Hand-over note, visit to the robotics group

The group steers a three-fingered robot hand by copying the operator's left hand. Their cameras lose the fingers as soon as he picks something up. They need a soft hand-tracking glove for their own experiments, ten a year, which they will assemble and look after themselves.

**What it must read, to within 5°**
- Index and middle finger: knuckle from 45° back to 90° closed, middle joint 0 to 110°, and how far the two are spread, up to 20° each way.
- Thumb: 60° and 50° in the two directions at its base, 55° at the next joint, 80° at the last.
- The wrist moves freely and must not show in the readings.

**On the hand**
- Bones from joint to joint: thumb 45, 31 and 35 mm; index 42, 25 and 21; middle 48, 28 and 23. Other wearers differ by up to 5%.
- Wrist 60 x 50 mm, forearm 155 to 190 mm round.
- Bending a finger joint may cost no more than 0.1 N m.
- No more than 1 mm of material over the fingertip pads.
- 80 g at most, all told.
- An arm tracker starts 110 mm behind the wrist, so everything must end before it. Nothing on the forearm may stand more than 25 mm off the skin.

**Use**
- No cable to the bench. Three hours on a charge, from an ordinary 5 V USB supply.
- Indoor laboratory, 18 to 28 °C, sweaty hands.
- Whatever touches the skin is washed between wearers. What can't be washed must come off by hand.
- People tug fastenings tight, with up to 50 N.

**Who makes it**
A small textile and plastics workshop. It casts soft parts only in closed tools and in the shape in which they are worn; it can't make them flat and form them afterwards. All assembly is by hand.

---

## Nine movements on skin that stretches

The brief lists nine movements: two joints on each finger, the spread between the fingers, and four on the thumb. That calls for nine readings.

The skin over a joint moves a long way. From the back of the hand to the outer half of the index finger's first bone, the path over the knuckle is 41 mm with the finger 30° past straight, and 72 mm in a fist. A sensor must follow 31 mm there with a pull of a few newtons. The 1 mm limit on the fingertip pads puts all sensing on the back of the hand.

| Choice | Taken | Rejected, and why |
|---|---|---|
| Sensor | Liquid-metal lines in soft silicone | Bend strips don't stretch, and would have to slide 31 mm over a knuckle. Side pivots have no room, since the rings on closed fingers touch. |
| Place of the sensors | A layer that peels off the glove | Sewn into the cloth, they go into the wash. |
| Electronics | Box on the forearm | A 38 x 31 mm box on the hand would cover the layer's anchors and leads. |
| Readout | Three chains of three gauges, 18 ways | Four separate wires to each gauge make 36 ways, a 37 mm cable on a 60 mm wrist. |

## Keeping every gauge taut

The workshop casts in the worn shape, so the core copies the back of a half-closed hand. The index knuckle's span is then 58 mm as cast. When the finger lifts it shrinks to 41 mm, and a plain layer would hang 17 mm slack.

So an elastane tape lies under each gauge, cut short and stretched on the core while the silicone is cast onto it. Off the core, it draws the span together. The index knuckle's tape is 6 mm wide and 27.5 mm long when slack, which brings the span to 40.7 mm.

A span pulls with 0.45 N x tape width x (length / slack length - 1), plus the silicone's share. For the index middle joint at 44 mm: 0.45 x 6 x (44 / 14.5 - 1) = 5.5 N, plus 1.0 N, is 6.5 N. When a joint bends, the lever is the finger's radius plus 2.3 mm of ring, hook patch and pad.

| Movement | Greatest pull, N | Lever, mm | Resistance, N m |
|---|---|---|---|
| Finger knuckle | 4.9 | 15 | 0.07 |
| Finger middle joint | 6.5 | 12 | 0.08 |
| Thumb's last joint | 3.8 | 13 | 0.05 |
| Thumb's middle joint, with the outer thumb gauge pulling too | 8.1 | 15 at most | 0.12 at most |
| Finger spread | 3.9 | 30 | 0.12 |

There are no motors or bearings; the wearer's muscles move every joint.

The silicone is Shore 00-30. A grade ten times as stiff would pull with 10 N instead of 1 N at the index middle joint, and the total would exceed what its anchor holds.

## Anchors at both ends of each gauge

Six loop-tape rings go round the finger and thumb bones, and five loop landings are sewn to the glove. Hook patches under the layer grip them. At 15 N/cm², an 8 x 9 mm patch holds 10.8 N and a 12 x 9 mm one 16 N. The worst case is the thumb's first ring, where two spans can pull back together: 3.8 + 4.3 = 8.1 N.

The glove's patterns are cut 12% narrow, so that the cloth grips the hand under the landings.

## Reading across a moving wrist

A line 0.4 x 0.3 mm has about 2.45 mΩ/mm. The gauge over the middle finger's middle joint has 8 passes of 25.5 mm, or 204 mm; its two leads together are about as long. Read over two wires, they would swamp the signal. Each chain therefore has six ways: current in, four voltage taps and current out. The taps carry no current, so stretch in the leads stays out of the reading.

The weakest signal is the thumb's middle joint: 5 passes of 12 mm give 0.15 Ω, which changes by about 0.13 Ω over 55°. At 10 mA that is 24 µV a degree, three steps of a 16-bit converter on a ±0.256 V range.

The 50 mm flat cable has 0.8 to 1 mm of slack. Under it, a tongue of non-stretch hook tape runs from the cuff to two studs on the box. It goes taut first, so a pull between box and cuff bypasses the contacts.

## A thin box and a hard tug

The box and lid are 16.2 mm deep: 0.8 floor under the cell, 0.4 foam, 5 cell, 0.4 foam, 0.2 gap, 2.9 for the deepest socket, 1.0 board, 4.3 above it and 1.2 lid. The cable socket's lock stands outside the front wall, so the layer unplugs with the box shut.

A 50 N tug round a strap bar loads it with 2 x 50 x sin 51° = 78 N over 26 mm. Taken as simply supported, that is 253 N mm. A 2.6 mm bar alone would see 147 MPa. A 4 mm round fused under it brings this to 40 MPa at most, against about 45 MPa for sintered PA12.

Charge: 30 mA for the gauges and about 40 mA for the radio and the rest. 250 mAh / 70 mA = 3.6 h.

## Pieces for ten gloves a year

No piece justifies hard tooling, apart from the layer's core and two cavities.

| Piece | Material | Process, and what it asks |
|---|---|---|
| Glove, nine patterns | fabric: loop cloth, knit, mesh | laser-cut with 3 mm allowance, sewn |
| Cuff, its strap and hook tape, rings, patches, landings | fabric: elastic, hook and loop tape | laser-cut flat, wrapped or sewn |
| Binding, arm strap and its tapes | fabric, off the roll | cut to length |
| Gauge elastics, 9 | elastane knit | laser-cut short, tacked to the anchors |
| Sensor base 1.0 mm, cover 0.8 mm | silicone | each one pour, over one core |
| Anchor pads in the base, 11 | silicone | laser-cut from cast sheet |
| Traces | gallium-indium | dispensed onto the base |
| Box, lid | PA12 | sintered in nylon powder; no draft needed |
| Board | FR4 | routed from 1.0 mm laminate |
| Cell tape | foam | laser-cut |

Cell, radio module, sockets, switch and flat cable are bought.

## Building, wearing, washing

1. Tack elastics, pads and hook patches together, and stretch them over the core.
2. Cast the base with the cable's end in it, then print the metal.
3. Chill the core so that the metal is solid, and cast the cover.
4. Glue the cuff patch under the tail.
5. Sew the glove. Put cell, board and lid into the box.
6. To wear it: glove, rings, layer, tongue onto the studs, cable, strap.

For washing, the layer peels off, the box unstraps, and its strap threads out. A new cell or board means opening the lid, with a pin through the far wall.

## Check against the brief

| Target | Verdict |
|---|---|
| Nine movements | Met, one gauge each. Only the spread between the fingers is read, not each finger's own. |
| Full ranges | Missed at the ends: a knuckle gauge goes slack beyond 30° back, and the outer thumb gauge in the last few degrees of drawing the thumb in. The joints still move freely there. |
| Within 5° | To be tested; one converter step is about 0.3° at the weakest gauge |
| Wrist not in the readings | To be tested; the taps are laid out for it |
| 0.1 N m at a finger joint | Bending a finger: to be tested, since the layer takes 0.08 and the cloth adds to it. Missed for spreading the fingers, 0.12, and at the thumb's base, about 0.4. The thumb's middle joint is to be tested: 0.12 at most |
| Hands 5% smaller or larger | Missed at the ends on smaller hands, otherwise to be tested. On a straight finger 5% smaller, the index middle joint's span is 22.6 mm against 21.4 free. Smaller hands lose a little more range at the ends: the other gauge at the thumb's base shrinks to 27.3 mm against 28.5 free, which change 1 below has to mend. On a hand 5% larger, the index middle joint takes about 0.09 N m before the cloth. |
| Wrist 60 x 50 mm | Met: elastic cuff, 59.6 x 49.6 inside |
| Forearm 155 to 190 mm | Met: 32 mm of closure still laps at 190 |
| Fingertip pads 1 mm | Met: 0.45 mm mesh |
| 80 g | To be weighed; estimate 15 layer + 25 glove + 30 wrist unit = 70 g |
| Ends within 110 mm | Met: 94 mm |
| 25 mm off the skin | Met: about 20 mm, and at most 24 at the lid's rear corner, where the forearm falls away |
| Three hours, USB, no cable to the bench | USB and no cable: met. Three hours: to be tested, since the 3.6 h rest on an estimated radio current and a new cell |
| 18 to 28 °C | Met: the metal melts near 16 °C |
| Sweaty hands | To be tested: silicone encloses the metal and the cable's contacts in the layer, but sweat can reach the cable's socket, and the board through the box's windows (change 3) |
| Washing | Met for glove, rings and strap, which are washed, and for the layer, which peels off. Missed for the box: it comes off by hand, but its strap lugs come down to the skin and it can't be washed (change 3) |
| 50 N tug | Arm strap: the closure holds 96 N at its shortest lap. The bar isn't shown to last: 40 MPa against 45 stands one tug, but it gets one at every wearing (change 3). Cuff: met, 3.7 x 2.5 cm of closure holds 139 N. Finger rings: missed, 1.6 x 0.8 cm slips at about 19 N |

Trade-offs, of which I accept all but the first and the last:
- The thumb's base feels the most resistance. With both its spans at full stretch together, 6.7 N x 32 mm + 4.3 N x 52 mm is about 0.4 N m.
- The outer thumb gauge also feels the thumb's middle joint, which has to be subtracted.
- The tapes lie on one side of the layer, so it curls when off the hand.
- Its life in cycles is unknown.

To do next. None of these changes is in the model that follows, and all hold up its release:
1. Recut the layer's core and cavities as the smallest wearer's open hand, with the knuckles 45° back, the fingers together and the thumb drawn in, so that each span is cast at its shortest and needs weak tapes or none. A trial layer must show that it stays taut over the full ranges, costs no more than 0.1 N m at any joint, and lasts, since the bridge then stretches to nearly three times its cast length.
2. Make the finger rings from stretch loop tape, sewn shut and pulled on in sizes, so that they have no end to tug. Such a ring can't be drawn tight, and the thumb gets no thicker in front of its last ring, so work out what keeps that one from sliding off the tip. Test that all six stay put and still grip the patches at 8.1 N.
3. On the wrist unit, thicken the round under each strap bar to 5 mm, which brings 40 MPa down to 21, and test it with repeated tugs. Put a thin washable sleeve between box and skin, and coat the board against sweat. The cable socket's contacts must stay uncoated, so test how they stand sweat.

design.py (build123d, millimetres) builds the pieces and their assembly, and ends with product, the parts list, where each made piece names the folder of its shop programs. Part 1 of 2:

FILE: design.py
"""Stretchable hand-tracking glove: a silicone layer with nine liquid-metal strain traces, a textile glove and a wireless wrist unit."""

import functools
import itertools
import math

from build123d import *


# ---------------------------------------------------------------- the gloved hand (origin: middle of the wrist, x toward the fingers)
WRIST_HEIGHT = 66
BALL_D, BALL_AT = 40, (111.5, -11.2, -36.9)
DIGITS = {  # first joint; spread, droop and roll of the first bone; bone lengths; flexion of the three joints as worn
    "thumb": ((9, -17, -11.5), (-28.5, 9, 54), (45, 31, 35), (0, 25, 21)),
    "index": ((69, -22.5, 14.5), (-8, 16, 7), (42, 25, 21), (26, 32, 22)),
    "middle": ((69, 0, 17.5), (1, 16, 9), (48, 28, 23), (24, 41, 22)),
    "ring": ((66, 22.5, 5.5), (6, 25, -6), (44, 27, 22), (26, 30, 25)),
    "little": ((60, 38, -10), (10, 25, -4), (35, 21, 19), (26, 26, 25)),
}
FINGERS = ("index", "middle")
MEASURED = ("thumb", *FINGERS)
SPREAD, MCP, PIP = 20, (-45, 90), 110  # a finger's ranges, from the straight finger
THUMB_RANGES = ((-15, 45), (-25, 25), (-25, 30), (-21, 59))  # CMC abduction, CMC flexion, MCP and IP, from the worn pose
GIRTHS = {  # run along the digit, radius over the cloth; each ring draws a waist
    "thumb": ((-7, 4), (-2, 10), (6, 14.4), (18, 15), (44, 12.4), (51, 11.6), (54.5, 11), (62, 11), (67, 11.4), (74, 11.2), (82, 9.5), (92, 9.5), (102, 9.2)),
    "index": ((-18, 6), (-9, 10.5), (2, 12.4), (21, 10.1), (26, 9.5), (33, 9.5), (38, 9.9), (42, 9.9), (49.5, 8.5), (59, 8.5), (67, 8.6), (81, 7)),
    "middle": ((-18, 5), (-9, 9.5), (2, 12), (22, 10.1), (26, 9.5), (34, 9.5), (40, 10.6), (44, 10.6), (48, 10.2), (56, 8.5), (66, 8.5), (76, 8.6), (92, 7)),
    "ring": ((-14, 6), (4, 10.6), (26, 9.3), (44, 9.6), (58, 8.4), (86, 7)),
    "little": ((-7, 6), (6, 9.6), (22, 8.4), (35, 8.6), (69, 6.4)),
}
PALM = [  # x, y, z, width, height, roll, cup in degrees over 10 mm
    (-4, 0, 0, 62, 52, 0, 0), (3, 0, 0, 62, 52, 0, 0), (16, 0.5, 0.5, 66, 50, -11, 4), (32, 4, 3, 78, 44, -21, 8),
    (48, 8.3, 6.2, 91, 36, -25, 10.5), (60, 9.7, 9.4, 96, 31, -23.5, 12), (68, 9.3, 11.4, 93, 27, -21.5, 12)]
WEB = [(6, -14, -3, 22, 14, 58, 0), (16, -19, -2, 34, 22, 58, 0), (30, -24, -2, 42, 22, 58, 0), (42, -28, -2, 46, 19, 58, 0), (50, -29, -3, 48, 15, 60, 0)]
FOREARM = [(-140, 2, -31, 76, 70, 0, 0), (-108, 0, -20, 67, 60, -3, 0), (-86, -2.9, -4.7, 57.8, 47.8, -6, 0), (-55, -4.2, -1.8, 57.8, 47.8, -6, 0),
           (-44, -0.5, 0, 58.4, 49.2, 0, 0)]
BONES = {  # the wearer's bones with their flesh: radius of shaft, swell and head
    "thumb": ((5, 5, 8), (10.5, 10.5, 8.6), (8.8, 8.8, 8.7)),
    "index": ((9, 9, 7.5), (7.9, 7.9, 7.4), (6.7, 6.7, 6.4)), "middle": ((9, 10.1, 7.5), (7.9, 7.9, 7.4), (6.7, 6.7, 6.4)),
    "ring": ((7.8, 7.8, 7), (7, 7, 6.5), (6.3, 6.3, 6.2)), "little": ((7, 7, 6.2), (6.6, 6.6, 5.8), (5.7, 5.7, 5.6))}
KNUCKLE_R, JOINT_PLAY = 7.5, 0.1
PALM_NOSE, WEB_NOSE = 14, 8
DOME = (20, 40, 59, 77)  # latitudes of the sections that close a rounded end
JOINT_EASE = 7  # the cloth rounds a joint over this run to each side

# ---------------------------------------------------------------- textile glove
# The glove is cut as a glover cuts it: a back of loop cloth, the fingers' backs in one piece of knit, a palm of mesh with its four fingers,
# three fourchettes of mesh, and a thumb of two halves that is set into a hole in the side seam, with loop cloth stitched on its base.
KNIT, MESH, CLOTH, ELASTIC = 0.25, 0.45, 0.8, 1.2  # the digits' backs; mesh and loop cloth; hook and loop tapes; cuff and arm strap
ALLOWANCE = 3  # every pattern is cut so much larger all round, and sewn inside out with a narrow zigzag
UNDERSIZE = 0.12  # and so much narrower across the grain, so that the cloth grips the hand
FOURCHETTE = 0.25  # the share of a finger's girth that a fourchette covers
THUMB_HOLE, THUMB_WEB_RUN = [(8, 0), (18, 14), (46, 16), (58, 0)], 46  # x and depth of half the hole; how far up the thumb its web reaches
FAR = 200  # beyond every seam
WRIST_SEAM, FINGER_SEAM = 0, 78  # x of the cuff's seam, and of the one across the backs of the knuckles
SEAM_RISE = {"thumb": 0, "index": 6, "middle": 5, "ring": 5, "little": 4}  # a digit's long seams start so far above its centre line
# The sewn glove is drawn in nine panels, one for each pair of bones that it stretches between. The cloth runs on unbroken over
# their borders, which are no cross seams
KNUCKLE_BORDER, RING_BORDER = 60, 97
THENAR_ROLL, THENAR_SEAM, SIDE_SEAM = 20, -20, 5  # the long seams lie in a frame that is rolled toward the thumb
FINGER_BORDERS = {"index": (-45, -12), "middle": (-12, 11.5), "outer": (11.5, 65)}  # from y to y
FORK = Pos(82, 33.8) * Rot(0, 0, 7)  # the slanted fork between ring and little finger
CROTCH, CROTCH_R = (61, -12.5), 21  # in the layer's plan: the mesh comes up between thumb and index finger,
THUMB_LOOP = [(6, -19), (44, -26.7), (42.5, -44), (11, -34)]  # and loop cloth lies on the back of the thumb's base
CUFF_REAR, CUFF_R, CUFF_FLAT = -44, 26, 10
CUFF_STRAP_T, CUFF_STRAP_X = 1.5, (-35.5, -4.3)
CUFF_LAP, CUFF_HOOK_W = 55, 25  # the strap's end laps the flat and so many degrees more, 37 mm, with hook tape under it
BEAD_W, BEAD_H, BEAD_R = 4.2, 1.8, 0.85  # one roll of the cuff's binding
STITCH_AT, STITCH_R = 0.7, 0.2  # the furrow that its stitches draw, beside its middle
BAND_W, BAND_LAP = 8, 95  # hook-and-loop rings; their lap in degrees lets them out by 8 mm
BAND_R = {"large": 11, "medium": 9.5, "small": 8.5}
BANDS = [("thumb", 58, "large"), ("thumb", 86, "medium"), ("index", 29.5, "medium"), ("index", 53.5, "small"),
         ("middle", 30, "medium"), ("middle", 60, "small")]
# Mushroom hook tape grips loop tape with 15 N/cm2: 11 N on each ring, 16 N on each landing, and 100 N on the cuff.
PATCH, WIDE_PATCH, PATCH_R = (8, 9), (12, 9), 1  # on the rings; on the landings
LANDING = (13, 10)  # woven loop tape, stitched all round to the glove: it doesn't stretch, and its outline locates the patch
LANDINGS_ON = {"back": ("index root", "middle root", "strut root"), "thumb web": ("thumb root", "thumb 1")}
# The cuff patch doesn't stretch. It is glued under the cable's end and on past the contacts, so the wrist's pull never reaches them.
# Its tongue runs back under the cable and buttons onto the box: it is taut before the cable is, and takes every pull between box and cuff.
CUFF_PATCH_FLAT, CUFF_PATCH_TURN = 8.5, 27  # across the arm, straight and in degrees
TETHER_W, TETHER_END = 17, -52.5  # the tongue's width, and x of its end
BUTTONHOLE_D, BUTTONHOLE_SLIT = 3.2, (4.5, 0.8)  # the slit points away from the loaded side

# ---------------------------------------------------------------- sensing layer (plan u, v and height in a frame that looks down on it)
# One seamless sheet of platinum-cure silicone, Shore 00-30: 69 kPa at 100% strain, 900% at break.
# Base and cover are cast one over the other on a core that has the shape of the hand's back, instead of on a flat plate
# The layer must still be shorter than the hand. So the base is cast onto an elastic tape under each gauge, which is cut short and lies
# stretched on the core. Off the core each tape draws its span together to the free length, and the gauge shortens with it
# A span pulls with 0.45 N x tape width x (length / slack tape - 1) + 0.07 N x strip width x (s - 1 / s^2), where s = length / cast.
#   anchor to anchor, mm   strip  slack tape  free  least  cast  most  pull at most, N
#   index knuckle          14     27.5        40.7  41.2   58    72    4.9    least: lifted 30 degrees past straight
#   middle knuckle         14.5   30          42.8  43.7   58.5  73    4.5
#   index PIP              14.5   14.5        21.4  23.8   30    44    6.5    least: straight
#   middle PIP             15     18          26.6  29.7   37    50    5.6
#   thumb MCP              10.5   16          21.1  23.4   29    36    3.8
#   thumb IP               11     20          25.3  28.3   33    44    3.8
#   bridge                 5.4    16          20.4  20.6   27    54    3.9    least: the two rings touch
#   middle strut           6      19          28.5  28.7   42    64    6.7    a strut's wide ends are stiffer than its middle
#   outer strut            6      30          41.8  42.9   59    98    4.3    least: the thumb drawn in by 11 degrees
# No span pulls with more than 60% of what its anchors hold. A gauge goes slack only if its finger is pushed back by more than
# 30 degrees, or the thumb is drawn in against the hand.
LAYER = Rot(0, 15, 0) * Rot(35, 0, 0)
BASE_T, COVER_T = 1.0, 0.8
PAD, PAD_T, PAD_SUNK = (6, 7), 0.7, 0.3  # thick zones at the anchors: their size, how far they stand out of the base and lie in it
TRACE_W, TRACE_H, PITCH = 0.4, 0.3, 0.75
WAYS, CABLE_PITCH, CABLE_W, CABLE_T = 18, 1.0, 19, 0.3  # 1.0 mm flat cable, for a TE 84952 socket
CHAINS, CHAIN_WAYS = ("middle", "index", "thumb"), 6  # three gauges in series on six ways: current in, four voltage taps, current out
TAIL_U, CONTACT_U, CABLE_V = -44, (-17, -13.5), 7.7  # the cable's last 30 mm are primed, and cast in flush with the base
POTTING_T, POTTING_U = 0.7, (-11, -4)
CONTACT_W, CONTACT_T, LAP_U = 0.6, 0.1, -16.4  # the cable's bare conductors; each lead lies on one from LAP_U on
FAR_EDGE = [((-12, 20.5), 60), ((17, 25.5), 60), ((33, 26.5), 40)]  # of the hand panel: corners and their radii
WRIST_CORNER, TAIL_CORNER = (-3.6, -10), ((TAIL_U, -7.6), 1)  # of its near edge
FAN_U, BUS = -10, [(17, 16.5), (34.5, 18.2), (36.5, 7)]  # middle line of the first twelve leads
THUMB_BUS_U = 0.6  # where the last four turn toward the thumb
STRUT_GAUGE = (0.18, 0.93)  # the part of a strut that its serpentine covers
CABLE_PLAN = [  # a straight cable; its arch over the taut tongue holds 0.8 to 1 of slack, and its end lies centred in the socket, 4 deep
    (-62.5, -1.1), (-58.6, -0.7), (-55.5, -0.2), (-52.2, 0.3), (-49.8, 0.5), (-47.3, 0.6), (-43.6, 0.1), (-36.5, -1.2), (-30.2, -1.7), (CONTACT_U[1], -0.8),
    (CONTACT_U[1], 16.1), (-30.7, 14.8), (-36.8, 14.9), (-43.7, 15.8), (-47.3, 16), (-49.7, 15.8), (-52, 15.3), (-55, 14.3), (-57.1, 13.9), (-61.1, 13.4),
]
ROOT_ANCHOR_U, THUMB_SLANT = 35, -13  # the thumb's anchors point away from the fingers by this angle
ROOT_TAP_U = ROOT_ANCHOR_U - 2  # the middle chain's return parts from its last tap over the anchor, where the layer doesn't stretch
WAY_STEP = CABLE_PITCH * math.cos(math.radians(27))  # the cable slopes across the wrist
STRIPS = {"middle": [(44, 23), (64, 28), (95.5, 27), (114, 25.5), (131, 20.8)],
          "index": [(44, 3), (66, 8.7), (83, 7), (95.5, 4.2), (110, -1.5), (125.5, -6.5)],
          "thumb": [(8, -30), (33, -35.6), (67, -43.4), (80, -46.4), (99, -48)]}
HALF = {"middle": 6, "index": 5.8, "thumb": 4.3, "strut": 2.7, "bridge": 2.7}
STRIP_EDGES = {"middle": (63, 132.5, 129.5), "index": (127, 123.5, 52), "thumb": (80, 100, 98.5, 9)}  # u where a strip's edges begin and end
STRUTS, STRUT_FEET = ([(13.5, -11.5), (32.5, -31.3)], [(40.5, -9.5), (58.5, -35.3)]), (-30.7, -32.4, -36.6, -38)  # v where their sides end
CROTCH_EDGE, HEEL = [((42.5, -6.5), 2.5), ((46.2, -13), 10)], ((7.4, -25.5), (-1.8, -35))
FOOT_R, WINDOW_R, WRIST_R, HEEL_R = (0.7, 3, 0.8, 5), (1.5, 4), 2.5, 1.5  # the inside corners
TAIL_V, THUMB_BUS = 18.5, [(2.2, -24)]
LANES_U, SLOT_U, BRIDGE_U, BRIDGE_R = 41, 48.5, 92.5, 1
GAUGES = {"middle": ((56, 87), (98, 123.5)), "index": ((55, 87), (98, 117.5)), "thumb": ((44, 56), (68, 90))}  # from u to u
# Base, traces and cover are each drawn in eight zones, one for each pair of bones that they stretch between. The zones are
# no parts: their borders are neither cut nor joined, and the one cover runs unbroken over every trace
ROOT_U, FINGER_U, THUMB_U, WEB_V = 47.5, (89.3, 95.7), 65, -12
ZONES = {
    "hand": [(-70, WEB_V), (ROOT_U, WEB_V), (ROOT_U, 40), (-70, 40)],
    "index knuckle": [(ROOT_U, -8), (FINGER_U[0], -8), (FINGER_U[0], 16), (ROOT_U, 16)],
    "bridge": [(FINGER_U[0], -8), (FINGER_U[1], -8), (FINGER_U[1], 40), (FINGER_U[0], 40)],
    "middle knuckle": [(ROOT_U, 16), (FINGER_U[0], 16), (FINGER_U[0], 40), (ROOT_U, 40)],
    "index tip": [(FINGER_U[1], -20), (135, -20), (135, 8), (FINGER_U[1], 16)],
    "middle tip": [(FINGER_U[1], 16), (135, 8), (135, 40), (FINGER_U[1], 40)],
    "thumb web": [(-10, -60), (THUMB_U, -60), (THUMB_U, WEB_V), (-10, WEB_V)],
    "thumb tip": [(THUMB_U, -60), (110, -60), (110, -30), (THUMB_U, -30)],
}
NEIGHBOURS = [("hand", "index knuckle"), ("index knuckle", "bridge"), ("hand", "middle knuckle"), ("middle knuckle", "bridge"),
              ("bridge", "index tip"), ("bridge", "middle tip"), ("hand", "thumb web"), ("thumb web", "thumb tip")]
ZONE_ANCHORS = {"hand": ["index root", "middle root", "strut root"], "index knuckle": ["index 1"], "middle knuckle": ["middle 1"],
                "bridge": ["index 1", "middle 1"], "index tip": ["index 1", "index 2"], "middle tip": ["middle 1", "middle 2"],
                "thumb web": ["thumb root", "thumb 1", "thumb 2"], "thumb tip": ["thumb 2", "thumb 3"]}
ZONE_ELASTICS = {"hand": ["index knuckle", "middle knuckle", "middle strut", "outer strut"], "index knuckle": ["index knuckle"],
                 "middle knuckle": ["middle knuckle"], "bridge": ["bridge"], "index tip": ["index PIP"], "middle tip": ["middle PIP"],
                 "thumb web": ["thumb MCP", "middle strut", "outer strut"], "thumb tip": ["thumb IP"]}
ANCHORS = {  # as worn: six on the rings, five on the landings; every gauge has one at each end
    "thumb 2": (63.5, -42.5), "thumb 3": (94.3, -47.3), "index 1": (92.5, 3.1), "index 2": (120, -4.2), "middle 1": (92.5, 26.7),
    "middle 2": (126.1, 21.9), "index root": (ROOT_ANCHOR_U, 4), "middle root": (ROOT_ANCHOR_U, 20.5), "thumb root": (15, -31.4),
    "strut root": (10, -4.5), "thumb 1": (35, -36),
}
ELASTICS = {  # white elastane knit that stretches by 300%: its two anchors, its line in the plan, its width, its slack length from tack to tack
    "index knuckle": (("index root", "index 1"), ((37, 4.2), (90, 5.5)), 6, 27.5),
    "middle knuckle": (("middle root", "middle 1"), ((37, 20.7), (90, 27)), 6, 30),
    "index PIP": (("index 1", "index 2"), ((94.5, 3.4), (118, -4)), 6, 14.5),
    "middle PIP": (("middle 1", "middle 2"), ((95, 26.7), (125, 22)), 6, 18),
    "thumb MCP": (("thumb 1", "thumb 2"), ((37, -36.4), (61.5, -42)), 6, 16),
    "thumb IP": (("thumb 2", "thumb 3"), ((65.5, -43), (92.5, -47.3)), 6, 20),
    "bridge": (("index 1", "middle 1"), ((BRIDGE_U, 5), (BRIDGE_U, 25)), 3, 16),
    "middle strut": (("strut root", "thumb 1"), ((8.7, -6.5), (35.5, -34.4)), 4, 19),
    "outer strut": (("index root", "thumb 2"), ((33.2, 1.6), (62.5, -41)), 3, 30),
}
ELASTIC_LAP = 3  # each end laps onto a thick zone, and so far past the bar tack that goes through it, the zone and the patch
DRAPE = [  # u, v, height of the base's underside
    (-63.4, -2.1, 21.4), (-63.1, 5.1, 15.2), (-62.9, 12.4, 8.9), (-60.5, -1.6, 22.1), (-60.2, 5.6, 15.9), (-60, 12.8, 9.7), (-57.6, -1.1, 22.8),
    (-57.4, 6.1, 16.5), (-57.1, 13.3, 10.3), (-54.3, -0.4, 23.8), (-54.1, 6.9, 17.7), (-53.9, 14.2, 11.6), (-50.1, 0.5, 25.1), (-50.1, 8.2, 19.5),
    (-50, 15.8, 13.8), (-45.1, 6.5, 21.5), (-45.1, 16.3, 14.6), (-44.8, -3.9, 27.6), (-38.7, 6.2, 21), (-38.7, 15.9, 14), (-38.1, -4.9, 26.1),
    (-32.5, 9.5, 18.8), (-32.5, 16.8, 13.6), (-32.3, 2.2, 23.2), (-31.6, -6, 25.4), (-26.6, 10.3, 19.9), (-26.6, 17.6, 14.7), (-26.4, 2.9, 24.1),
    (-25.6, -5.5, 26.2), (-14.6, -5.1, 28.6), (-14.6, 3.4, 27.2), (-14, 11.1, 23.4), (-13, 19.4, 17.9), (0, -34, 14.6), (1, -22, 25.2),
    (3, -9, 32.1), (4, 6, 32.2), (4, 22, 22.5), (11, -4, 37.3), (13, -35, 16), (13, -27, 22.8), (15, -31.4, 20.5),
    (18, -17, 34.6), (18, -7, 40.1), (19, 8, 38.4), (19, 24, 26), (25, -24, 32.2), (26, -38, 20.9), (26, -30, 27.4),
    (29, -3, 46.1), (29, 4, 44.7), (29, 15, 38.2), (29, 22, 31.7), (30, -35.3, 25.4), (33, -8, 46.6), (37, -3, 49.2),
    (37, 4, 47.8), (37, 15, 41.4), (37, 22, 35.1), (39, -41, 25.6), (39, -33, 31.2), (44, -9, 49.4), (45, -38.7, 28.7),
    (45, 2.5, 49.3), (45, 22, 37.6), (46, 13, 43.8), (47, 29, 33.3), (50, -22, 42.6), (52, -44, 25.8), (52, -36, 31.3),
    (55, -1, 52.5), (55, 9, 47.7), (59.5, -45.5, 27), (60.9, -38.5, 30.6), (63, 23, 40.6), (63, 28, 37.5), (63, 33, 34.6),
    (65, 3, 51.4), (65, 8.5, 48.5), (65, 14, 45.8), (66.4, -46.7, 26.6), (67.8, -39.7, 30.2), (78, 2, 51.4), (78, 13, 45.5),
    (78, 23, 40.1), (78, 33, 34.4), (82, -51, 21.5), (82, -43, 27.7), (88.4, 0.4, 52.4), (88.8, 30, 35.3), (88.9, 23.3, 39.8),
    (89.4, 6.8, 47.8), (90.1, -50.3, 19.3), (92, -44.3, 24.2), (95.3, -0.5, 52.9), (95.8, 30, 35.1), (95.9, 23.4, 39.6), (96.4, 5.9, 48.2),
    (96.7, -50.2, 16.7), (98.5, -44.2, 21.6), (107, -6, 53.2), (107, 5, 46.7), (113, 21, 36.7), (113, 31, 30.4), (116.9, -6.3, 48),
    (117.2, 0.3, 43.5), (122.8, -8.6, 45), (123, 26.2, 26.1), (123.1, -2, 40.5), (124, 19.6, 30.5), (128.2, 24.2, 21.9), (129.2, 17.6, 26.3),
]

# ---------------------------------------------------------------- wrist unit (origin: middle of the lid's top)
UNIT = Pos(-72.9, -2.5, 39.2) * Rot(-6, -1, -3)  # strapped on in line with the cable
BOX_L, BOX_W, BOX_H, WALL = 38, 31, 16.2, 1.2
BOARD_TOP, BOARD_T, BOARD_PLAY = -5.5, 1.0, 0.3
BOARD_L, BOARD_W = BOX_L - 2 * (WALL + BOARD_PLAY), BOX_W - 2 * (WALL + BOARD_PLAY)
BOARD_UNDER, FLOOR = BOARD_TOP - BOARD_T, WALL - BOX_H
TONGUE_W, TONGUE_X = 26.6, 20.2  # the board's tongue carries the cable socket through the front wall, so that its slider is worked from outside
SOCKET_H, SOCKET_SLOT, SLIDER_TRAVEL = 2.6, (-1.4, -0.8), 1.9  # TE 84952, under the board
TAB_Y, TAB_X = (-9.5, 0.5), -20.8  # a tab of bare laminate through the rear wall, by which the board is lifted out
FIT, CORNER_R = 0.2, 0.8
USB_WINDOW, USB_SILL, USB_LINTEL = (-16.6, -6.6), -11, -5.8
SWITCH_WINDOW, SWITCH_SILL = (-1.5, 14.5), -10.3
LEDGE_X, LEDGE, RIB_DEPTH = 16.8, (2, 1.3), 2.2  # the board lies on four ledges and on the ribs beside the hooks
HOOK_X, HOOK_W, HOOK_T, HOOK_CATCH, BARB, BARB_L = -4, 2, 0.8, -13.5, 0.8, 1.2  # the lid's two snap hooks
CATCH_PLAY, RELEASE_D = 0.3, 1.5  # a pin through the far wall pushes one barb back and frees the lid
HOOK_PLAY, HOOK_TRAVEL = 0.1, 1.1  # that hook stands in a closed shaft, whose back wall stops hook and pin short of the cell
NOTCH_W, NOTCH_DEPTH = 4.6, 1.6  # the board's notches for the hooks and their ribs
RELIEF_H, RELIEF_R = 0.8, 2.5  # the hand that stands on the lid, and the radius of its palm's corners
RELIEF_FINGER_W, RELIEF_PITCH, RELIEF_TIPS = 2.3, 3.8, (4, 12.5, 13.5, 11.5, 9.5)  # x of the fingertips, thumb first
RELIEF_WRIST, RELIEF_HEEL_X, RELIEF_FORKS = (-13.5, 5), -7.5, (-5, 0, 0, 0)  # x and half width of the wrist; x where the palm is widest, and where the gaps begin
LUG = Pos(24.5, 0, -12.5) * Rot(9, 0, 0)  # under the cable, in line with the cuff: its two studs take the cuff patch's tongue
LUG_W, LUG_T, LUG_R = 14, 2, 2.5
STUD_PITCH, STUD_D, STUD_H, STUD_HEAD = 9, 3, 1.3, (4.4, 1)
PARTS = {  # x, y on the board of the parts that meet the box
    "cable socket": (16.9, 0), "switch": (7, -11.8), "usb": (-11.6, -11.3), "radio": (-9.3, 0), "cell socket": (10, 10.4)}
CELL, CELL_AT, TAPE_T = (31.5, 20, 5), (1.4, -1.2), 0.4  # size 502030; it ends short of the antenna
CELL_FLOOR = FLOOR - 0.4  # a recess locates the cell and leaves it 0.6 to swell
CELL_HEAD = 4.5  # the end of it that its protection board takes
CELL_TAPE, CELL_TAPE_R = (CELL[0] - CELL_HEAD, CELL[1]), 1  # one pad holds the pouch, a second guards its whole top from the board's sockets
LEAD_D = 0.7
CELL_LEADS = {  # plus, thermistor and minus: from the plug, in a loop ahead of the hook's shaft that lets the board lift out, to the cell
    finish: [((5.8, y, -8), (-1, 0, 0)), ((2.6, y, -8), (-1, 0, 0)), ((-0.2, y, -10.8), (0, 0, -1)), ((2.6, y, -13.6), (1, 0, 0)),
             ((end - 3.4, y + 2, -13.6), (1, 0, 0)), ((end, 8.1, -13.6), (0, -1, 0))]
    for finish, y, end in (("red plastic", 9.4, 13.4), ("yellow plastic", 10.4, 14.6), ("black plastic", 11.4, 15.8))}
SADDLE = Pos(0.5, 0, -BOX_H - 1) * Rot(0, -4, 0)  # the strap's frame under the box
STRAP_W, STRAP_T, STRAP_RIBS = 25, ELASTIC, 11
BAR_Y, BAR_Z, BAR_D, CHEEK_T = 20.5, -0.6, 2.6, 2.5
LIP = (1.9, 5.1)  # from and to, above the strap's slots
KEEL_Y, KEEL_Z, KEEL_D = 20, -1.6, 4  # under its crown each bar swells, for a 50 N pull on the strap
STRAP_R, STRAP_CENTRE, STRAP_LAP, ARM_FLAT, NEAR_TURN = 24.6, (8.5, -25.2), 60, 10, -99.2  # its ends lap by 37 mm
STRAP_PATH = [  # straight, radius, turn: round the arm, over the near bar, under the box, over the far bar, to the free end
    (1, STRAP_R, -STRAP_LAP), (ARM_FLAT, STRAP_R, NEAR_TURN), (21.2, 1.9, -102), (4.1, 4, 21.2), (29, 4, 21.2), (4.1, 1.9, -68.5),
    (9.9, STRAP_R + STRAP_T + 2 * CLOTH, -132.7), (29, 0, 0)]
HOOK_TAPE_W, HOOK_ROWS = 20, 12
HOOK_TAPE_R = STRAP_R + (STRAP_T + CLOTH) / 2  # hook tape outside the strap's inner end, loop tape inside its free end
HOOK_TAPE_PATH = [(1, HOOK_TAPE_R, -STRAP_LAP), (ARM_FLAT, HOOK_TAPE_R, NEAR_TURN), (3, 0, 0)]
LOOP_TAPE_PATH = [(1, HOOK_TAPE_R + CLOTH, -STRAP_LAP), (23, 0, 0)]
FURROW_W, FURROW_DEPTH = 0.3, 0.2  # the relief of the stock as it is woven


# ================================================================ shapes of the hand
def blend(rows, at):
    """The row at a place along a table, on curves that never overshoot its rows."""
    k = max([0, *(i for i in range(len(rows) - 1) if rows[i][0] <= at)])

    def rate(i):
        return [(b - a) / (rows[i + 1][0] - rows[i][0]) for a, b in zip(rows[i], rows[i + 1])]

    def slope(i):
        return [2 * p * q / (p + q) if p * q > 0 else 0 for p, q in zip(rate(max(i - 1, 0)), rate(min(i, len(rows) - 2)))]

    step = rows[k + 1][0] - rows[k][0]
    t = min((at - rows[k][0]) / step, 1)
    return [(1 + 2 * t) * (1 - t) ** 2 * a + t * (1 - t) ** 2 * step * p + t * t * (3 - 2 * t) * b + t * t * (t - 1) * step * q
            for a, b, p, q in zip(rows[k], rows[k + 1], slope(k), slope(k + 1))]


def oval(x, y, z, width, height, roll=0, cup=0, count=10):
    """A section across x: a slot shape, cupped and rolled."""
    flat, r, curve = width - height, height / 2, math.radians(cup) / 10 + 1e-6

    def point(t):
        side, t = (1, t) if 0 <= t <= 1 else (-1, t - 1 if t > 1 else t + 1)
        run = (t - 0.5) * (flat + math.pi * r)
        turn = math.copysign(max(abs(run) - flat / 2, 0), run) / r
        u, v = side * (run - r * turn + r * math.sin(turn)), side * r * math.cos(turn)
        cupped = Vector(0, (1 / curve + v) * math.sin(u * curve), (1 / curve + v) * math.cos(u * curve) - 1 / curve)
        return cupped.rotate(Axis.X, roll) + Vector(x, y, z)

    def way(t):
        return (point(t + 0.001) - point(t - 0.001)) * (500 / count)

    return Wire([Edge.make_spline([point(half + k / count) for k in range(count + 1)], [way(half), way(1 - half)],
                                  parameters=list(range(count + 1)), scale=False) for half in (0, 1)])


def trunk(rows, inset=0.0, nose=0.0):
    """A loft along x through a table of sections, with a rounded nose."""
    first, last = rows[0][0] + inset, rows[-1][0]
    count = round((rows[-1][0] - rows[0][0]) / 5)
    stations = [blend(rows, first + (last - first) * k / count) for k in range(count + 1)]
    sections = [oval(x, y, z, width - 2 * inset, height - 2 * inset, roll, cup) for x, y, z, width, height, roll, cup in stations]
    x, y, z, width, height, roll, cup = rows[-1]
    for angle in map(math.radians, DOME if nose else ()):
        thick = (height - 2 * inset) * math.cos(angle)
        sections.append(oval(x + (nose - inset) * math.sin(angle), y, z, width - height + thick, thick, roll, cup))
    return Solid.make_loft(sections)


@functools.cache
def joints_of(digit):
    """The frames of a digit's three joints: x along the next bone, y the flexion axis, z toward its back."""
    root, (spread, droop, roll), bones, bends = DIGITS[digit]
    places = [Pos(root) * Rot(0, 0, spread) * Rot(0, droop, 0) * Rot(roll, 0, 0)]
    for length, bend in zip(bones, bends[1:]):
        places.append(places[-1] * Pos(length, 0, 0) * Rot(0, bend, 0))
    return places


def along(digit, run):
    """The frame at a run along a digit's centre line."""
    bones, bends = DIGITS[digit][2:]
    starts = (0, bones[0], bones[0] + bones[1])
    k = sum(run > start - JOINT_EASE for start in starts[1:])
    past, bend = run - starts[k], math.radians(bends[k])
    t = min(max((past + JOINT_EASE) / (2 * JOINT_EASE), 0), 1)
    ahead = t * t * JOINT_EASE + max(past - JOINT_EASE, 0)
    back = (1 - t) ** 2 * JOINT_EASE + max(-past - JOINT_EASE, 0)
    return joints_of(digit)[k] * Pos(ahead - back * math.cos(bend), 0, -back * math.sin(bend)) * Rot(0, (t - 1) * bends[k], 0)


def sausage(digit, rows, inset=0.0):
    """A loft of circles along a digit through (run, radius) rows, with a domed end."""
    first, (last, tip) = rows[0][0] + inset, rows[-1]
    count = round((last - rows[0][0]) / 4)
    stations = [(run, blend(rows, run)[1] - inset) for run in (first + (last - first) * k / count for k in range(count + 1))]
    sections = [oval(0, 0, 0, 2 * r, 2 * r, count=6).moved(along(digit, run)) for run, r in stations]
    for angle in map(math.radians, DOME):
        across = 2 * (tip - inset) * math.cos(angle)
        sections.append(oval((tip - inset) * math.sin(angle), 0, 0, across, across, count=6).moved(along(digit, last)))
    return Solid.make_loft(sections)


@functools.cache
def last_of(name, inset=0.0):
    """The outside of the glove over the palm, the web or a digit; inset by the cloth, it is the glove's inside."""
    if name in DIGITS:
        return sausage(name, GIRTHS[name], inset)
    return trunk(PALM, inset, PALM_NOSE) if name == "palm" else trunk(WEB, inset, WEB_NOSE)


# ================================================================ plan of the sensing layer
def beside(line, offset):
    """A polyline moved to its left."""
    points = [Vector(p) for p in line]
    lefts = [(b - a).normalized().rotate(Axis.Z, 90) for a, b in zip(points, points[1:])]
    return [p + (m + n) * (offset / (1 + m.dot(n))) for p, m, n in zip(points, [lefts[0], *lefts], [*lefts, lefts[-1]])]


def lane(line, offset, start, end):
    """The stretch from u = start to u = end, either way, of a line beside a strip's middle."""
    points = beside(line, offset)

    def at(u):
        k = sum(p.X < u for p in points[1:-1])
        a, b = points[k], points[k + 1]
        return a + (b - a) * ((u - a.X) / (b.X - a.X))

    low, high = sorted((start, end))
    return [at(low), *(p for p in points[1:-1] if low + PITCH < p.X < high - PITCH), at(high)][::1 if start < end else -1]


def crossing(a, b, c, d):
    """Where the line from a to b meets the line from c to d."""
    return a + (b - a) * ((c - a).cross(d - c).Z / (b - a).cross(d - c).Z)


def rounded(corners):
    """A face through corners (point, radius); a radius shrinks where its sides are short."""
    points, arcs = [Vector(p) for p, _ in corners], []
    for k, (_, radius) in enumerate(corners):
        come, go = points[k] - points[k - 1], points[(k + 1) % len(points)] - points[k]
        cut = min(radius * math.tan(math.radians(come.get_angle(go)) / 2), 0.45 * come.length, 0.45 * go.length)
        arcs.append(Edge.make_tangent_arc(points[k] - come.normalized() * cut, come, points[k] + go.normalized() * cut))
    face = Face(Wire([edge for a, b in zip(arcs, arcs[1:] + arcs[:1]) for edge in (a, Edge.make_line(a @ 1, b @ 0))]))
    return face if face.normal_at().Z > 0 else -face


@functools.cache
def layer_outline():
    """Hand panel with its tail, two finger strips joined by a bridge, and the thumb strip on three struts."""
    def edge(digit, hand, start, end, first, last):
        points = lane(STRIPS[digit], hand * HALF[digit], start, end)
        return list(zip(points, [first, *[30] * (len(points) - 2), last]))

    def side(strut, hand, v):
        return crossing(*beside(STRUTS[strut], hand * HALF["strut"]), Vector(0, v), Vector(1, v))

    near, far, r = BRIDGE_U - HALF["bridge"], BRIDGE_U + HALF["bridge"], BRIDGE_R
    middle, index, thumb = (STRIP_EDGES[digit] for digit in CHAINS)
    feet = [(side(strut, hand, v), radius) for (strut, hand), v, radius in zip(itertools.product((0, 1), (-1, 1)), STRUT_FEET, FOOT_R)]
    rim = [((TAIL_U, TAIL_V), 1), *FAR_EDGE, *edge("middle", 1, *middle[:2], 30, 2), *edge("middle", -1, middle[2], far, 2, r),
           *edge("index", 1, far, index[0], r, 2), *edge("index", -1, *index[1:], 2, 20),
           *CROTCH_EDGE, feet[3],
           *edge("thumb", 1, *thumb[:2], 30, 2), *edge("thumb", -1, *thumb[2:], 2, 15), (HEEL[1], 1.5), (WRIST_CORNER, WRIST_R), TAIL_CORNER]
    slot = [*edge("middle", -1, SLOT_U, near, 2.5, r), *edge("index", 1, near, SLOT_U, r, 2.5)]
    triangle = [((5.6, -9.6), 1.5), (side(0, -1, -10), 3), feet[0], (HEEL[0], HEEL_R)]
    window = [*zip((side(0, 1, -9), side(1, -1, -8)), WINDOW_R), feet[2], feet[1]]
    return rounded(rim).cut(*map(rounded, (slot, triangle, window))).face()


def track(digit, k, start, end):
    """Lane k of a strip, counted from its far edge: the middle finger has nine, the others eight."""
    return lane(STRIPS[digit], ((4 if digit == "middle" else 3.5) - k) * PITCH, start, end)


def spot(digit, k, u):
    return track(digit, k, u, u)[0]


def gauge(digit, lanes, start, end):
    """A serpentine's passes over a joint."""
    return [track(digit, k, *(start, end)[::-1 if n % 2 else 1]) for n, k in enumerate(lanes)]


def strut_gauge(line, passes):
    """A serpentine's passes along a strut, from its root."""
    a, b = map(Vector, line)
    start, end = (a + (b - a) * part for part in STRUT_GAUGE)
    return [beside([start if k else a, end], ((passes - 1) / 2 - k) * PITCH)[::-1 if k % 2 else 1] for k in range(passes)]


def in_series(*parts):
    """Lists of passes, each running on from the end of the one before."""
    runs = list(parts[0])
    for first, *others in parts[1:]:
        runs[-1:] = [runs[-1] + [p for p in first if p != runs[-1][-1]], *others]
    return runs


@functools.cache
def conductor(way, u):
    """Where a bare conductor lies in the plan. The cable's pitch runs along the curved top of the base; way 0 is its far edge."""
    if not way:
        return lane(CABLE_PLAN[len(CABLE_PLAN) // 2:][::-1], 0, u, u)[0]
    v = conductor(way - 1, u).Y
    under = Vector(u, v - WAY_STEP / 2) - draped(u, v).z_dir * BASE_T
    up = draped(under.X, under.Y).z_dir
    return Vector(u, v - CABLE_PITCH * up.Z / math.hypot(up.Y, up.Z))


def bus(way):
    """A lead along its conductor and off the cable's end, then across the back of the hand, or down the strut nearest the wrist."""
    middle = 16.5 if way > 14 else 6.5
    v = CABLE_V + ((WAYS + 1) / 2 - middle) * WAY_STEP
    _, *onward = beside([(LAP_U, v), (FAN_U, v), *([(THUMB_BUS_U, v), *THUMB_BUS] if way > 14 else BUS)], (middle - way) * WAY_STEP)
    return [conductor(way, LAP_U), conductor(way, CONTACT_U[1] + PITCH), *onward]


def lead(way, digit, k, end):
    """A lead from its contact into lane k of a strip, and along it to u = end. It turns where its own line meets that lane,
    so the corners are staggered and neighbours stay a pitch apart. The middle finger's leads leave before the bus bends to the index."""
    *points, last = bus(way)[:-1] if digit == "middle" else bus(way)
    first = STRIPS[digit][0][0]
    start = crossing(points[-1], last, *track(digit, k, first, first + 1)).X
    return points + track(digit, k, start, end)


def middle_chain():
    """PIP joint, bridge and knuckle of the middle finger in series, and their four taps."""
    d, (knuckle, joint) = "middle", GAUGES["middle"]
    us, tap = [BRIDGE_U + (1.5 - k) * PITCH for k in range(4)], joint[0] - 2 * PITCH
    top, bottom = spot(d, 8, BRIDGE_U).Y, spot("index", -3, BRIDGE_U).Y
    bridge = [[Vector(u, v) for v in vs] for u, vs in zip(us, ([bottom], [bottom, top], [top, bottom], [bottom]))]
    home = [*track(d, 4, knuckle[0], ROOT_TAP_U), *lane(bus(6)[:-1], 0, ROOT_TAP_U, LAP_U)]
    return (in_series([lead(1, d, 0, joint[0])], gauge(d, range(8), *joint), [track(d, 7, joint[0], us[0])], bridge,
                      [track(d, 8, us[-1], knuckle[1])], gauge(d, range(8, 3, -1), *knuckle[::-1]), [home]),
            [[*lead(2, d, 1, tap), spot(d, 0, tap)], [*lead(3, d, 2, us[0]), spot(d, 7, us[0])],
             [*lead(4, d, 3, us[-1]), spot(d, 8, us[-1])], lead(5, d, 4, ROOT_TAP_U)])


def index_chain():
    """PIP joint and knuckle of the index finger and the outer strut in series, and their four taps."""
    d, (knuckle, joint), ring = "index", GAUGES["index"], BRIDGE_U
    tap, home = joint[0] - 2 * PITCH, beside(STRUTS[1], -1.5 * PITCH)[0]
    inner, outer = ([*bus(way)[:-1], crossing(*bus(way)[-2:], home + (0, 5.5), home + (1, 5.5))] for way in (11, 12))
    return (in_series([lead(7, d, 0, joint[0])], gauge(d, range(8), *joint), [track(d, 7, joint[0], knuckle[1])],
                      gauge(d, range(7, 2, -1), *knuckle[::-1]), [track(d, 3, knuckle[0], LANES_U)], strut_gauge(STRUTS[1], 4), [[home, *outer[::-1]]]),
            [[*lead(8, d, 1, tap), spot(d, 0, tap)], [*lead(9, d, 2, ring), spot(d, 7, ring)],
             lead(10, d, 3, LANES_U), [*inner, outer[-1]]])


def thumb_chain():
    """The middle strut and the thumb's two joints in series, and their four taps."""
    d, (knuckle, joint), strut = "thumb", GAUGES["thumb"], strut_gauge(STRUTS[0], 5)
    ring, tap, fork = (knuckle[1] + joint[0]) / 2, joint[0] - 2 * PITCH, strut[0][0] + (-3, 5)
    foot = crossing(*strut[-1], *beside(STRIPS[d], 3.5 * PITCH)[:2]).X
    outer, inner = ([*lane(bus(way)[:-2], 0, LAP_U, end.X), end] for way, end in ((13, fork), (14, fork - (3, 0))))
    return (in_series([outer], strut, [track(d, 0, foot, knuckle[0])], gauge(d, range(5), *knuckle), [track(d, 4, knuckle[1], ring)],
                      [track(d, 0, ring, joint[0])], gauge(d, range(8), *joint), [lead(18, d, 7, joint[0])[::-1]]),
            [[*inner, fork], lead(15, d, 0, foot),
             [*lead(16, d, 5, ring), spot(d, 4, ring)], [*lead(17, d, 6, tap), spot(d, 7, tap)]])


def trace_chains():
    """The current runs through each chain's passes. A gauge is read between the taps at its own two ends, which carry none,
    so what the wrist does to the leads and the contacts stays out of the reading."""
    return [middle_chain(), index_chain(), thumb_chain()]


def trace_face(runs):
    """The face that one line of metal covers: passes that U-turns join."""
    edges, ends = [], []
    for offset in (TRACE_W / 2, -TRACE_W / 2):
        sides = [beside(run, offset) for run in runs]
        edges += [Edge.make_line(a, b) for side in sides for a, b in zip(side, side[1:])]
        edges += [Edge.make_tangent_arc(a[-1], a[-1] - a[-2], b[0]) for a, b in zip(sides, sides[1:])]
        ends.append((sides[0][0], sides[-1][-1]))
    face = Face(Wire(edges + [Edge.make_line(*pair) for pair in zip(*ends)]))
    return face if face.normal_at().Z > 0 else -face


@functools.cache
def trace_pattern():
    return [(trace_face(runs) + [trace_face([tap]) for tap in taps]).face() for runs, taps in trace_chains()]


def polygon(points):
    return Face(Wire.make_polygon(points))


def rectangle(u, v, length, width):
    return Face.make_rect(length, width, Plane((u, v, 0)))


def within(faces, zone):
    """What lies in a zone of some plan faces; without a zone, all of them."""
    return [part for face in faces if (common := face & polygon(ZONES[zone])) for part in common.faces()] if zone else faces


def contact_fingers():
    return [polygon([conductor(way, u) - (0, side * CONTACT_W / 2) for side in (1, -1) for u in CONTACT_U[::side]]) for way in range(1, WAYS + 1)]


# ================================================================ the layer as it lies on the hand
@functools.cache
def drape_weights():
    """Weights of the smoothest sheet through DRAPE."""
    rows = [[*(math.dist(p[:2], q[:2]) ** 3 for q in DRAPE), 1, *p] for p in DRAPE]
    rows += [[*((1, *p)[k] for p in DRAPE), 0, 0, 0, 0] for k in range(3)]
    for k in range(len(rows)):
        rows[k:] = sorted(rows[k:], key=lambda row: -abs(row[k]))
        pivot = [a / rows[k][k] for a in rows[k]]
        rows = [pivot if i == k else [a - row[k] * b for a, b in zip(row, pivot)] for i, row in enumerate(rows)]
    return [row[-1] for row in rows]


@functools.cache
def draped(u, v):
    """The tangent plane of the layer's underside at a point of its plan."""
    *weights, level, rise_u, rise_v = drape_weights()
    height = level + rise_u * u + rise_v * v
    for weight, (a, b, _) in zip(weights, DRAPE):
        r = math.hypot(u - a, v - b)
        height, rise_u, rise_v = height + weight * r ** 3, rise_u + 3 * weight * r * (u - a), rise_v + 3 * weight * r * (v - b)
    return Plane((u, v, height), x_dir=(1, 0, rise_u), z_dir=(-rise_u, -rise_v, 1))


@functools.cache
def zone_plan(zone):
    return within([layer_outline()], zone)[0]


def has_tail(zone):
    return zone in ("hand", None)


@functools.cache
def below(zone, depth, potting=0.0):
    """All that lies under the layer's underside raised by depth, and on the tail by the potting too, round one zone."""
    swell = [(-FAR, potting), (POTTING_U[0], potting), (POTTING_U[1], 0), (FAR, 0)]
    box = (Compound([zone_plan(zone), polygon(CABLE_PLAN)]) if has_tail(zone) else zone_plan(zone)).bounding_box()
    us, vs = (range(int(low) - 8, int(high) + 11, 3) for low, high in ((box.min.X, box.max.X), (box.min.Y, box.max.Y)))
    grid = [[draped(u, v).origin + draped(u, v).z_dir * (depth + blend(swell, u)[1]) for v in vs] for u in us]
    return Solid.extrude(Face.make_surface_from_array_of_points(grid, tol=0.01 if zone else 0.02, min_deg=3), (0, 0, -150))


def prisms(faces):
    return [Solid.extrude(face.moved(Pos(0, 0, -25)), (0, 0, 100)) for face in faces]


def raised(faces, zone, depth, potting=0.0):
    """Plan faces drawn up to a depth in the layer."""
    with BuildPart() as part:
        add(prisms(faces))
        add(below(zone, depth, potting), mode=Mode.INTERSECT)
    return part.part


def seat(faces, depth):
    """Plan faces sunk by a depth under the top of the tail's base."""
    with BuildPart() as part:
        add(prisms(faces))
        add(below("hand", BASE_T - depth), mode=Mode.SUBTRACT)
    return part.part


def inlay(faces, zone, low, high, potting=0.0):
    """Plan faces between two depths in the layer."""
    with BuildPart() as part:
        add(raised(faces, zone, high, potting))
        add(below(zone, low), mode=Mode.SUBTRACT)
    return part.part

def on_anchor(name, depth):
    return Location(draped(*ANCHORS[name])) * Pos(0, 0, depth) * Rot(0, 0, THUMB_SLANT if name in ZONE_ANCHORS["thumb web"] else 0)


@functools.cache
def channels(zone):
    return raised(within(trace_pattern(), zone), zone, BASE_T + TRACE_H)


# ================================================================ pieces of the sensing layer
def make_patch(size, thick):
    with BuildPart() as patch:
        with BuildSketch():
            RectangleRounded(*size, PATCH_R)
        extrude(amount=thick)
    return patch.part


def make_thick_zone():
    """Laid in the core's pockets first; the base is cured over it."""
    return make_patch(PAD, PAD_T + PAD_SUNK)


def make_hook_patch():
    return make_patch(PATCH, CLOTH)


def make_wide_hook_patch():
    return make_patch(WIDE_PATCH, CLOTH)


def make_landing():
    """Drawn flat, like the patch on it"""
    return make_patch(LANDING, CLOTH)


def thick_zones(anchors):
    return [make_thick_zone().moved(on_anchor(name, -PAD_T)) for name in anchors]


def elastic_frame(name):
    """The frame of an elastic tape, with x from end to end, and the distance between its ends."""
    (u0, v0), (u1, v1) = ELASTICS[name][1]
    a, b = draped(u0, v0).origin, draped(u1, v1).origin
    up = Vector(0, 0, 1) if "strut" in name else draped((u0 + u1) / 2, (v0 + v1) / 2).z_dir
    return Location(Plane((a + b) / 2, x_dir=b - a, z_dir=(b - a).cross(up).cross(b - a))), (b - a).length


def elastic_lane(name):
    """The room that an elastic tape runs in."""
    frame, length = elastic_frame(name)
    return between(*((-size / 2, size / 2) for size in (length, ELASTICS[name][2], length / 2))).moved(frame)


def make_elastic(name):
    """Stretched, as it lies on the core and on the hand. Its laps are drawn only as far as they enter the soft thick zones"""
    home = elastic_frame(name)[0].inverse()
    with BuildPart() as tape:
        add(elastic_lane(name).moved(home))
        add(below(None, 0).moved(home), mode=Mode.INTERSECT)
        add(below(None, -KNIT).moved(home), mode=Mode.SUBTRACT)
    return tape.part


def make_base(zone):
    """A zone of the white coat."""
    pads = thick_zones(ZONE_ANCHORS.get(zone, ANCHORS))
    with BuildPart() as base:
        add(inlay([zone_plan(zone)], zone, 0, BASE_T))
        add(pads, mode=Mode.SUBTRACT)
        if has_tail(zone):
            add(seat([polygon(CABLE_PLAN)], CABLE_T), mode=Mode.SUBTRACT)
    return base.part


@functools.cache
def make_traces(zone):
    """Gallium-indium, dispensed onto the base and, on the same level, onto the cable's contacts."""
    with BuildPart() as traces:
        add(channels(zone))
        add(below(zone, BASE_T), mode=Mode.SUBTRACT)
    return traces.part


def make_cover(zone):
    """A zone of the unpigmented coat, which is cast over the base, the traces and the cable's end."""
    with BuildPart() as cover:
        add(inlay([zone_plan(zone)], zone, BASE_T, BASE_T + COVER_T, POTTING_T if has_tail(zone) else 0))
        add(channels(zone), mode=Mode.SUBTRACT)
    return cover.part


def make_flat_cable():
    with BuildPart() as cable:
        add(inlay([polygon(CABLE_PLAN)], "hand", BASE_T - CABLE_T, BASE_T))
        add(seat(contact_fingers(), CONTACT_T), mode=Mode.SUBTRACT)
    return cable.part


def make_cable_contacts():
    return inlay(contact_fingers(), "hand", BASE_T - CONTACT_T, BASE_T)


# ================================================================ pieces of the glove
def between(x=(-FAR, FAR), y=(-FAR, FAR), z=(-FAR, FAR)):
    return Solid.make_box(x[1] - x[0], y[1] - y[0], z[1] - z[0], Plane((x[0], y[0], z[0])))


def back_of(digit):
    """All that lies on the back's side of a digit's long seams."""
    root, length = joints_of(digit)[0], sum(DIGITS[digit][2])
    runs = [-40 + (length + 60) * k / 24 for k in range(25)]
    seam = [(root.inverse() * along(digit, run) * Pos(0, -FAR / 2, SEAM_RISE[digit] * (1 - (max(run, 0) / length) ** 2))).position for run in runs]
    corners = [seam[-1], seam[-1] + (FAR, 0, 0), seam[-1] + (FAR, 0, FAR), seam[0] + (0, 0, FAR), seam[0]]
    return Solid.extrude(Face(Wire([Edge.make_spline(seam), *map(Edge.make_line, corners, corners[1:])])), (0, FAR, 0)).moved(root)


def under_layer(face):
    """The side of the hand that lies under a face of the layer's plan."""
    return Solid.extrude(face, (0, 0, FAR)).moved(LAYER)


def web_side():
    return back_of("thumb") - under_layer(Face(Wire.make_circle(CROTCH_R, Plane((*CROTCH, 0)))))


def loop_side():
    return under_layer(rounded([(p, 2) for p in THUMB_LOOP]))


def fork_side(digit):
    """The ring or the little finger's side of the fork between them."""
    return between(y=(-FAR, 0) if digit == "ring" else (0, FAR)).moved(FORK)


HAND_X, THUMB_BASE, OUTER_FINGERS = (WRIST_SEAM, KNUCKLE_BORDER), ("palm", "web", "thumb"), ("ring", "little")
PANELS = {  # the shapes that a panel lies on, the roll of its frame, and its borders
    "back": (("palm",), THENAR_ROLL, dict(x=HAND_X, y=(THENAR_SEAM, FAR), z=(SIDE_SEAM, FAR))),
    "palm": (THUMB_BASE, THENAR_ROLL, dict(x=HAND_X, y=(THENAR_SEAM, FAR), z=(-FAR, SIDE_SEAM))),
    "thumb web": (THUMB_BASE, THENAR_ROLL, dict(x=HAND_X, y=(-FAR, THENAR_SEAM))),
    "thumb tip": (("thumb",), 0, dict(x=(KNUCKLE_BORDER, FAR))),
    **{f"{d} knuckle": (("palm", d), 0, dict(x=(KNUCKLE_BORDER, RING_BORDER), y=FINGER_BORDERS[d])) for d in FINGERS},
    **{f"{d} tip": ((d,), 0, dict(x=(RING_BORDER, FAR))) for d in FINGERS},
    "outer fingers": (("palm", *OUTER_FINGERS), 0, dict(x=(KNUCKLE_BORDER, FAR), y=FINGER_BORDERS["outer"])),
}
KNIT_SIDES = {  # where a panel is of the thin knit
    "thumb web": [lambda: web_side() - loop_side()],
    **{f"{d} knuckle": [lambda d=d: between(x=(FINGER_SEAM, FAR)) & back_of(d)] for d in FINGERS},
    **{f"{d} tip": [lambda d=d: back_of(d)] for d in MEASURED},
    "outer fingers": [lambda d=d: between(x=(FINGER_SEAM, FAR)) & fork_side(d) & back_of(d) for d in OUTER_FINGERS],
}


@functools.cache
def joined_lasts(names, inset):
    first, *others = (last_of(name, inset) for name in names)
    return (first.fuse(*others) if others else first).solid()


def make_panel(name):
    """A zone of the sewn glove, as it lies on the hand. The thinner knit leaves a step at its seams;
    those between palm and fourchettes, the allowances inside, and the thread are left out"""
    names, roll, borders = PANELS[name]
    steps = [side() - joined_lasts(names, MESH - KNIT) for side in KNIT_SIDES.get(name, ())]
    with BuildPart() as panel:
        add(joined_lasts(names, 0), rotation=(-roll, 0, 0))
        add(between(**borders), mode=Mode.INTERSECT)
        for hollow in (*steps, joined_lasts(names, MESH)):
            add(hollow, rotation=(-roll, 0, 0), mode=Mode.SUBTRACT)
    return panel.part


def tape_section(start, heading, path, thick, shift=0.0):
    """The edge of a wrapped tape, from steps (straight, radius, turn) along its middle."""
    edges, ends = [], []
    for offset in (Pos(0, shift + thick / 2), Pos(0, shift - thick / 2)):
        place = Pos(start) * Rot(0, 0, heading)
        first = (place * offset).position
        for straight, radius, turn in path:
            edges.append(Edge.make_line((place * offset).position, (place * Pos(straight, 0) * offset).position))
            place, r = place * Pos(straight, 0), math.copysign(radius, turn)
            if turn:
                bend = [place * Pos(0, r) * Rot(0, 0, turn * k / 2) * Pos(0, -r) for k in range(3)]
                edges.append(Edge.make_three_point_arc(*((p * offset).position for p in bend)))
                place = bend[-1]
        ends.append((first, (place * offset).position))
    return Face(Wire(edges + [Edge.make_line(*pair) for pair in zip(*ends)]))


def round_wrist(radius):
    """Start, heading and path of a tape whose ends meet under the wrist."""
    return (0, -radius), 180, [(CUFF_FLAT / 2, radius, -180), (CUFF_FLAT, radius, -180), (CUFF_FLAT / 2 - JOINT_PLAY, 0, 0)]


def lap_start(centre, path):
    """Start and heading of a tape whose first bend ends under the arm, below the centre of that bend."""
    straight, radius, turn = path[0]
    return (Pos(centre) * Rot(0, 0, -turn) * Pos(straight, -radius)).position, 180 - turn, path


CUFF_MID, CUFF_STRAP_R, CUFF_HOOK_R = CUFF_R - ELASTIC / 2, CUFF_R + CUFF_STRAP_T / 2, CUFF_R + CUFF_STRAP_T + CLOTH / 2
BEAD_MID = CUFF_R + BEAD_H / 2
CUFF_CENTRE, CUFF_STEP = (CUFF_FLAT / 2, 0), CUFF_STRAP_T + CLOTH  # the strap's end climbs by this step onto its start
CUFF_STRAP_PATH = [(1, CUFF_STRAP_R, -CUFF_LAP), (CUFF_FLAT, CUFF_STRAP_R, -180),
                   (CUFF_FLAT + CUFF_STEP / math.sin(math.radians(CUFF_LAP)), CUFF_STRAP_R, CUFF_LAP - 180),
                   (CUFF_STEP / math.tan(math.radians(CUFF_LAP)), CUFF_STRAP_R + CUFF_STEP, -CUFF_LAP), (CUFF_FLAT, 0, 0)]
TAPES = {  # start, heading, path, thickness, width
    "cuff": (*round_wrist(CUFF_MID), ELASTIC, WRIST_SEAM - CUFF_REAR),
    "binding": (*round_wrist(BEAD_MID), BEAD_H, BEAD_W),
    "cuff strap": (*lap_start(CUFF_CENTRE, CUFF_STRAP_PATH), CUFF_STRAP_T, CUFF_STRAP_X[1] - CUFF_STRAP_X[0]),
    "cuff hook tape": (*lap_start(CUFF_CENTRE, [(1, CUFF_HOOK_R, -CUFF_LAP), (CUFF_FLAT - 1, 0, 0)]), CLOTH, CUFF_HOOK_W),
    "cuff patch": ((CUFF_PATCH_FLAT - CUFF_FLAT / 2, CUFF_HOOK_R), 180, [(CUFF_PATCH_FLAT, CUFF_HOOK_R, CUFF_PATCH_TURN), (1, 0, 0)], CLOTH, CUFF_STRAP_X[1] - TETHER_END),
    "arm strap": (*lap_start(STRAP_CENTRE, STRAP_PATH), STRAP_T, STRAP_W),
    "hook tape": (*lap_start(STRAP_CENTRE, HOOK_TAPE_PATH), CLOTH, HOOK_TAPE_W),
    "loop tape": (*lap_start(STRAP_CENTRE, LOOP_TAPE_PATH), CLOTH, HOOK_TAPE_W),
    **{f"{size} band": ((-CLOTH, -r - CLOTH / 2), 0, [(CLOTH, r + CLOTH / 2, 290), (CLOTH, r + CLOTH / 2 + 0.35, 70 + BAND_LAP), (CLOTH, 0, 0)], CLOTH, BAND_W)
       for size, r in BAND_R.items()},
}


def make_tape(name):
    """Tape that is cut flat and wrapped."""
    start, heading, path, thick, width = TAPES[name]
    with BuildPart() as tape:
        extrude(tape_section(start, heading, path, thick), amount=width / 2, both=True)
    return tape.part


def buttonholes():
    """Where the box's studs pass through the cuff patch, in its own frame."""
    lug = on_cuff(TETHER_END, CUFF_STRAP_X[1]).inverse() * WRIST_UNIT * LUG
    return [(lug * Pos(0, side * STUD_PITCH / 2, STUD_H / 2)).position for side in (-1, 1)]


def buttonhole():
    """A round hole with a slit toward +y."""
    with BuildSketch() as hole:
        Circle(BUTTONHOLE_D / 2)
        with Locations((0, BUTTONHOLE_SLIT[0] / 2)):
            SlotOverall(*BUTTONHOLE_SLIT, rotation=90)
    return hole.face()


def make_cuff_patch():
    """As long as the cuff's strap is wide, with a narrower tongue toward the box."""
    (far_edge, _), *_, length = TAPES["cuff patch"]
    shoulder, hole = CUFF_STRAP_X[0] - TETHER_END - length / 2, buttonhole()
    with BuildPart() as patch:
        add(make_tape("cuff patch"))
        with BuildSketch(Plane.XZ):
            with Locations((far_edge - TETHER_W, shoulder)):
                RectangleRounded(length, length, 2 * PATCH_R, align=(Align.MAX, Align.MAX))
            with Locations([(at.X, at.Z) for at in buttonholes()]):
                add(hole)
        extrude(amount=FAR, both=True, mode=Mode.SUBTRACT)
    return patch.part


def rib_lines(name):
    ribs = {"arm strap": STRAP_RIBS, "hook tape": HOOK_ROWS}[name]
    return [(k - (ribs - 2) / 2) * TAPES[name][-1] / ribs for k in range(ribs - 1)]


def make_ribbed_tape(name):
    """Tape off the roll, with the ribs of its weave or its rows of hooks; it is only cut to length."""
    start, heading, path, thick, _ = TAPES[name]
    with BuildPart() as tape:
        add(make_tape(name))
        furrow = tape_section(start, heading, path, 2 * FURROW_DEPTH, thick / 2)
        extrude([furrow.moved(Pos(0, 0, z)) for z in rib_lines(name)], amount=FURROW_W / 2, both=True, mode=Mode.SUBTRACT)
    return tape.part


def make_binding():
    """Ready-rolled elastic binding off the reel, stitched round the cuff."""
    (_, start), *_ = TAPES["binding"]
    with BuildPart() as binding:
        with BuildSketch(Plane.XY.offset(-BEAD_W / 2)):
            SlotCenterToCenter(CUFF_FLAT, 2 * BEAD_MID + BEAD_H)
            SlotCenterToCenter(CUFF_FLAT, 2 * BEAD_MID - BEAD_H, mode=Mode.SUBTRACT)
        extrude(amount=BEAD_W)
        crest = binding.faces().sort_by(Axis.Z)[-1].outer_wire().moved(Pos(0, 0, STITCH_AT - BEAD_W / 2))
        fillet(binding.edges().filter_by(Plane.XY), BEAD_R)
        with BuildSketch(Plane(crest @ 0, z_dir=crest % 0)):
            Circle(STITCH_R)
        sweep(path=crest, mode=Mode.SUBTRACT)
        with Locations((JOINT_PLAY / 2, start)):  # its ends meet under the wrist
            Box(JOINT_PLAY, BEAD_W, 2 * BEAD_W, mode=Mode.SUBTRACT)
    return binding.part
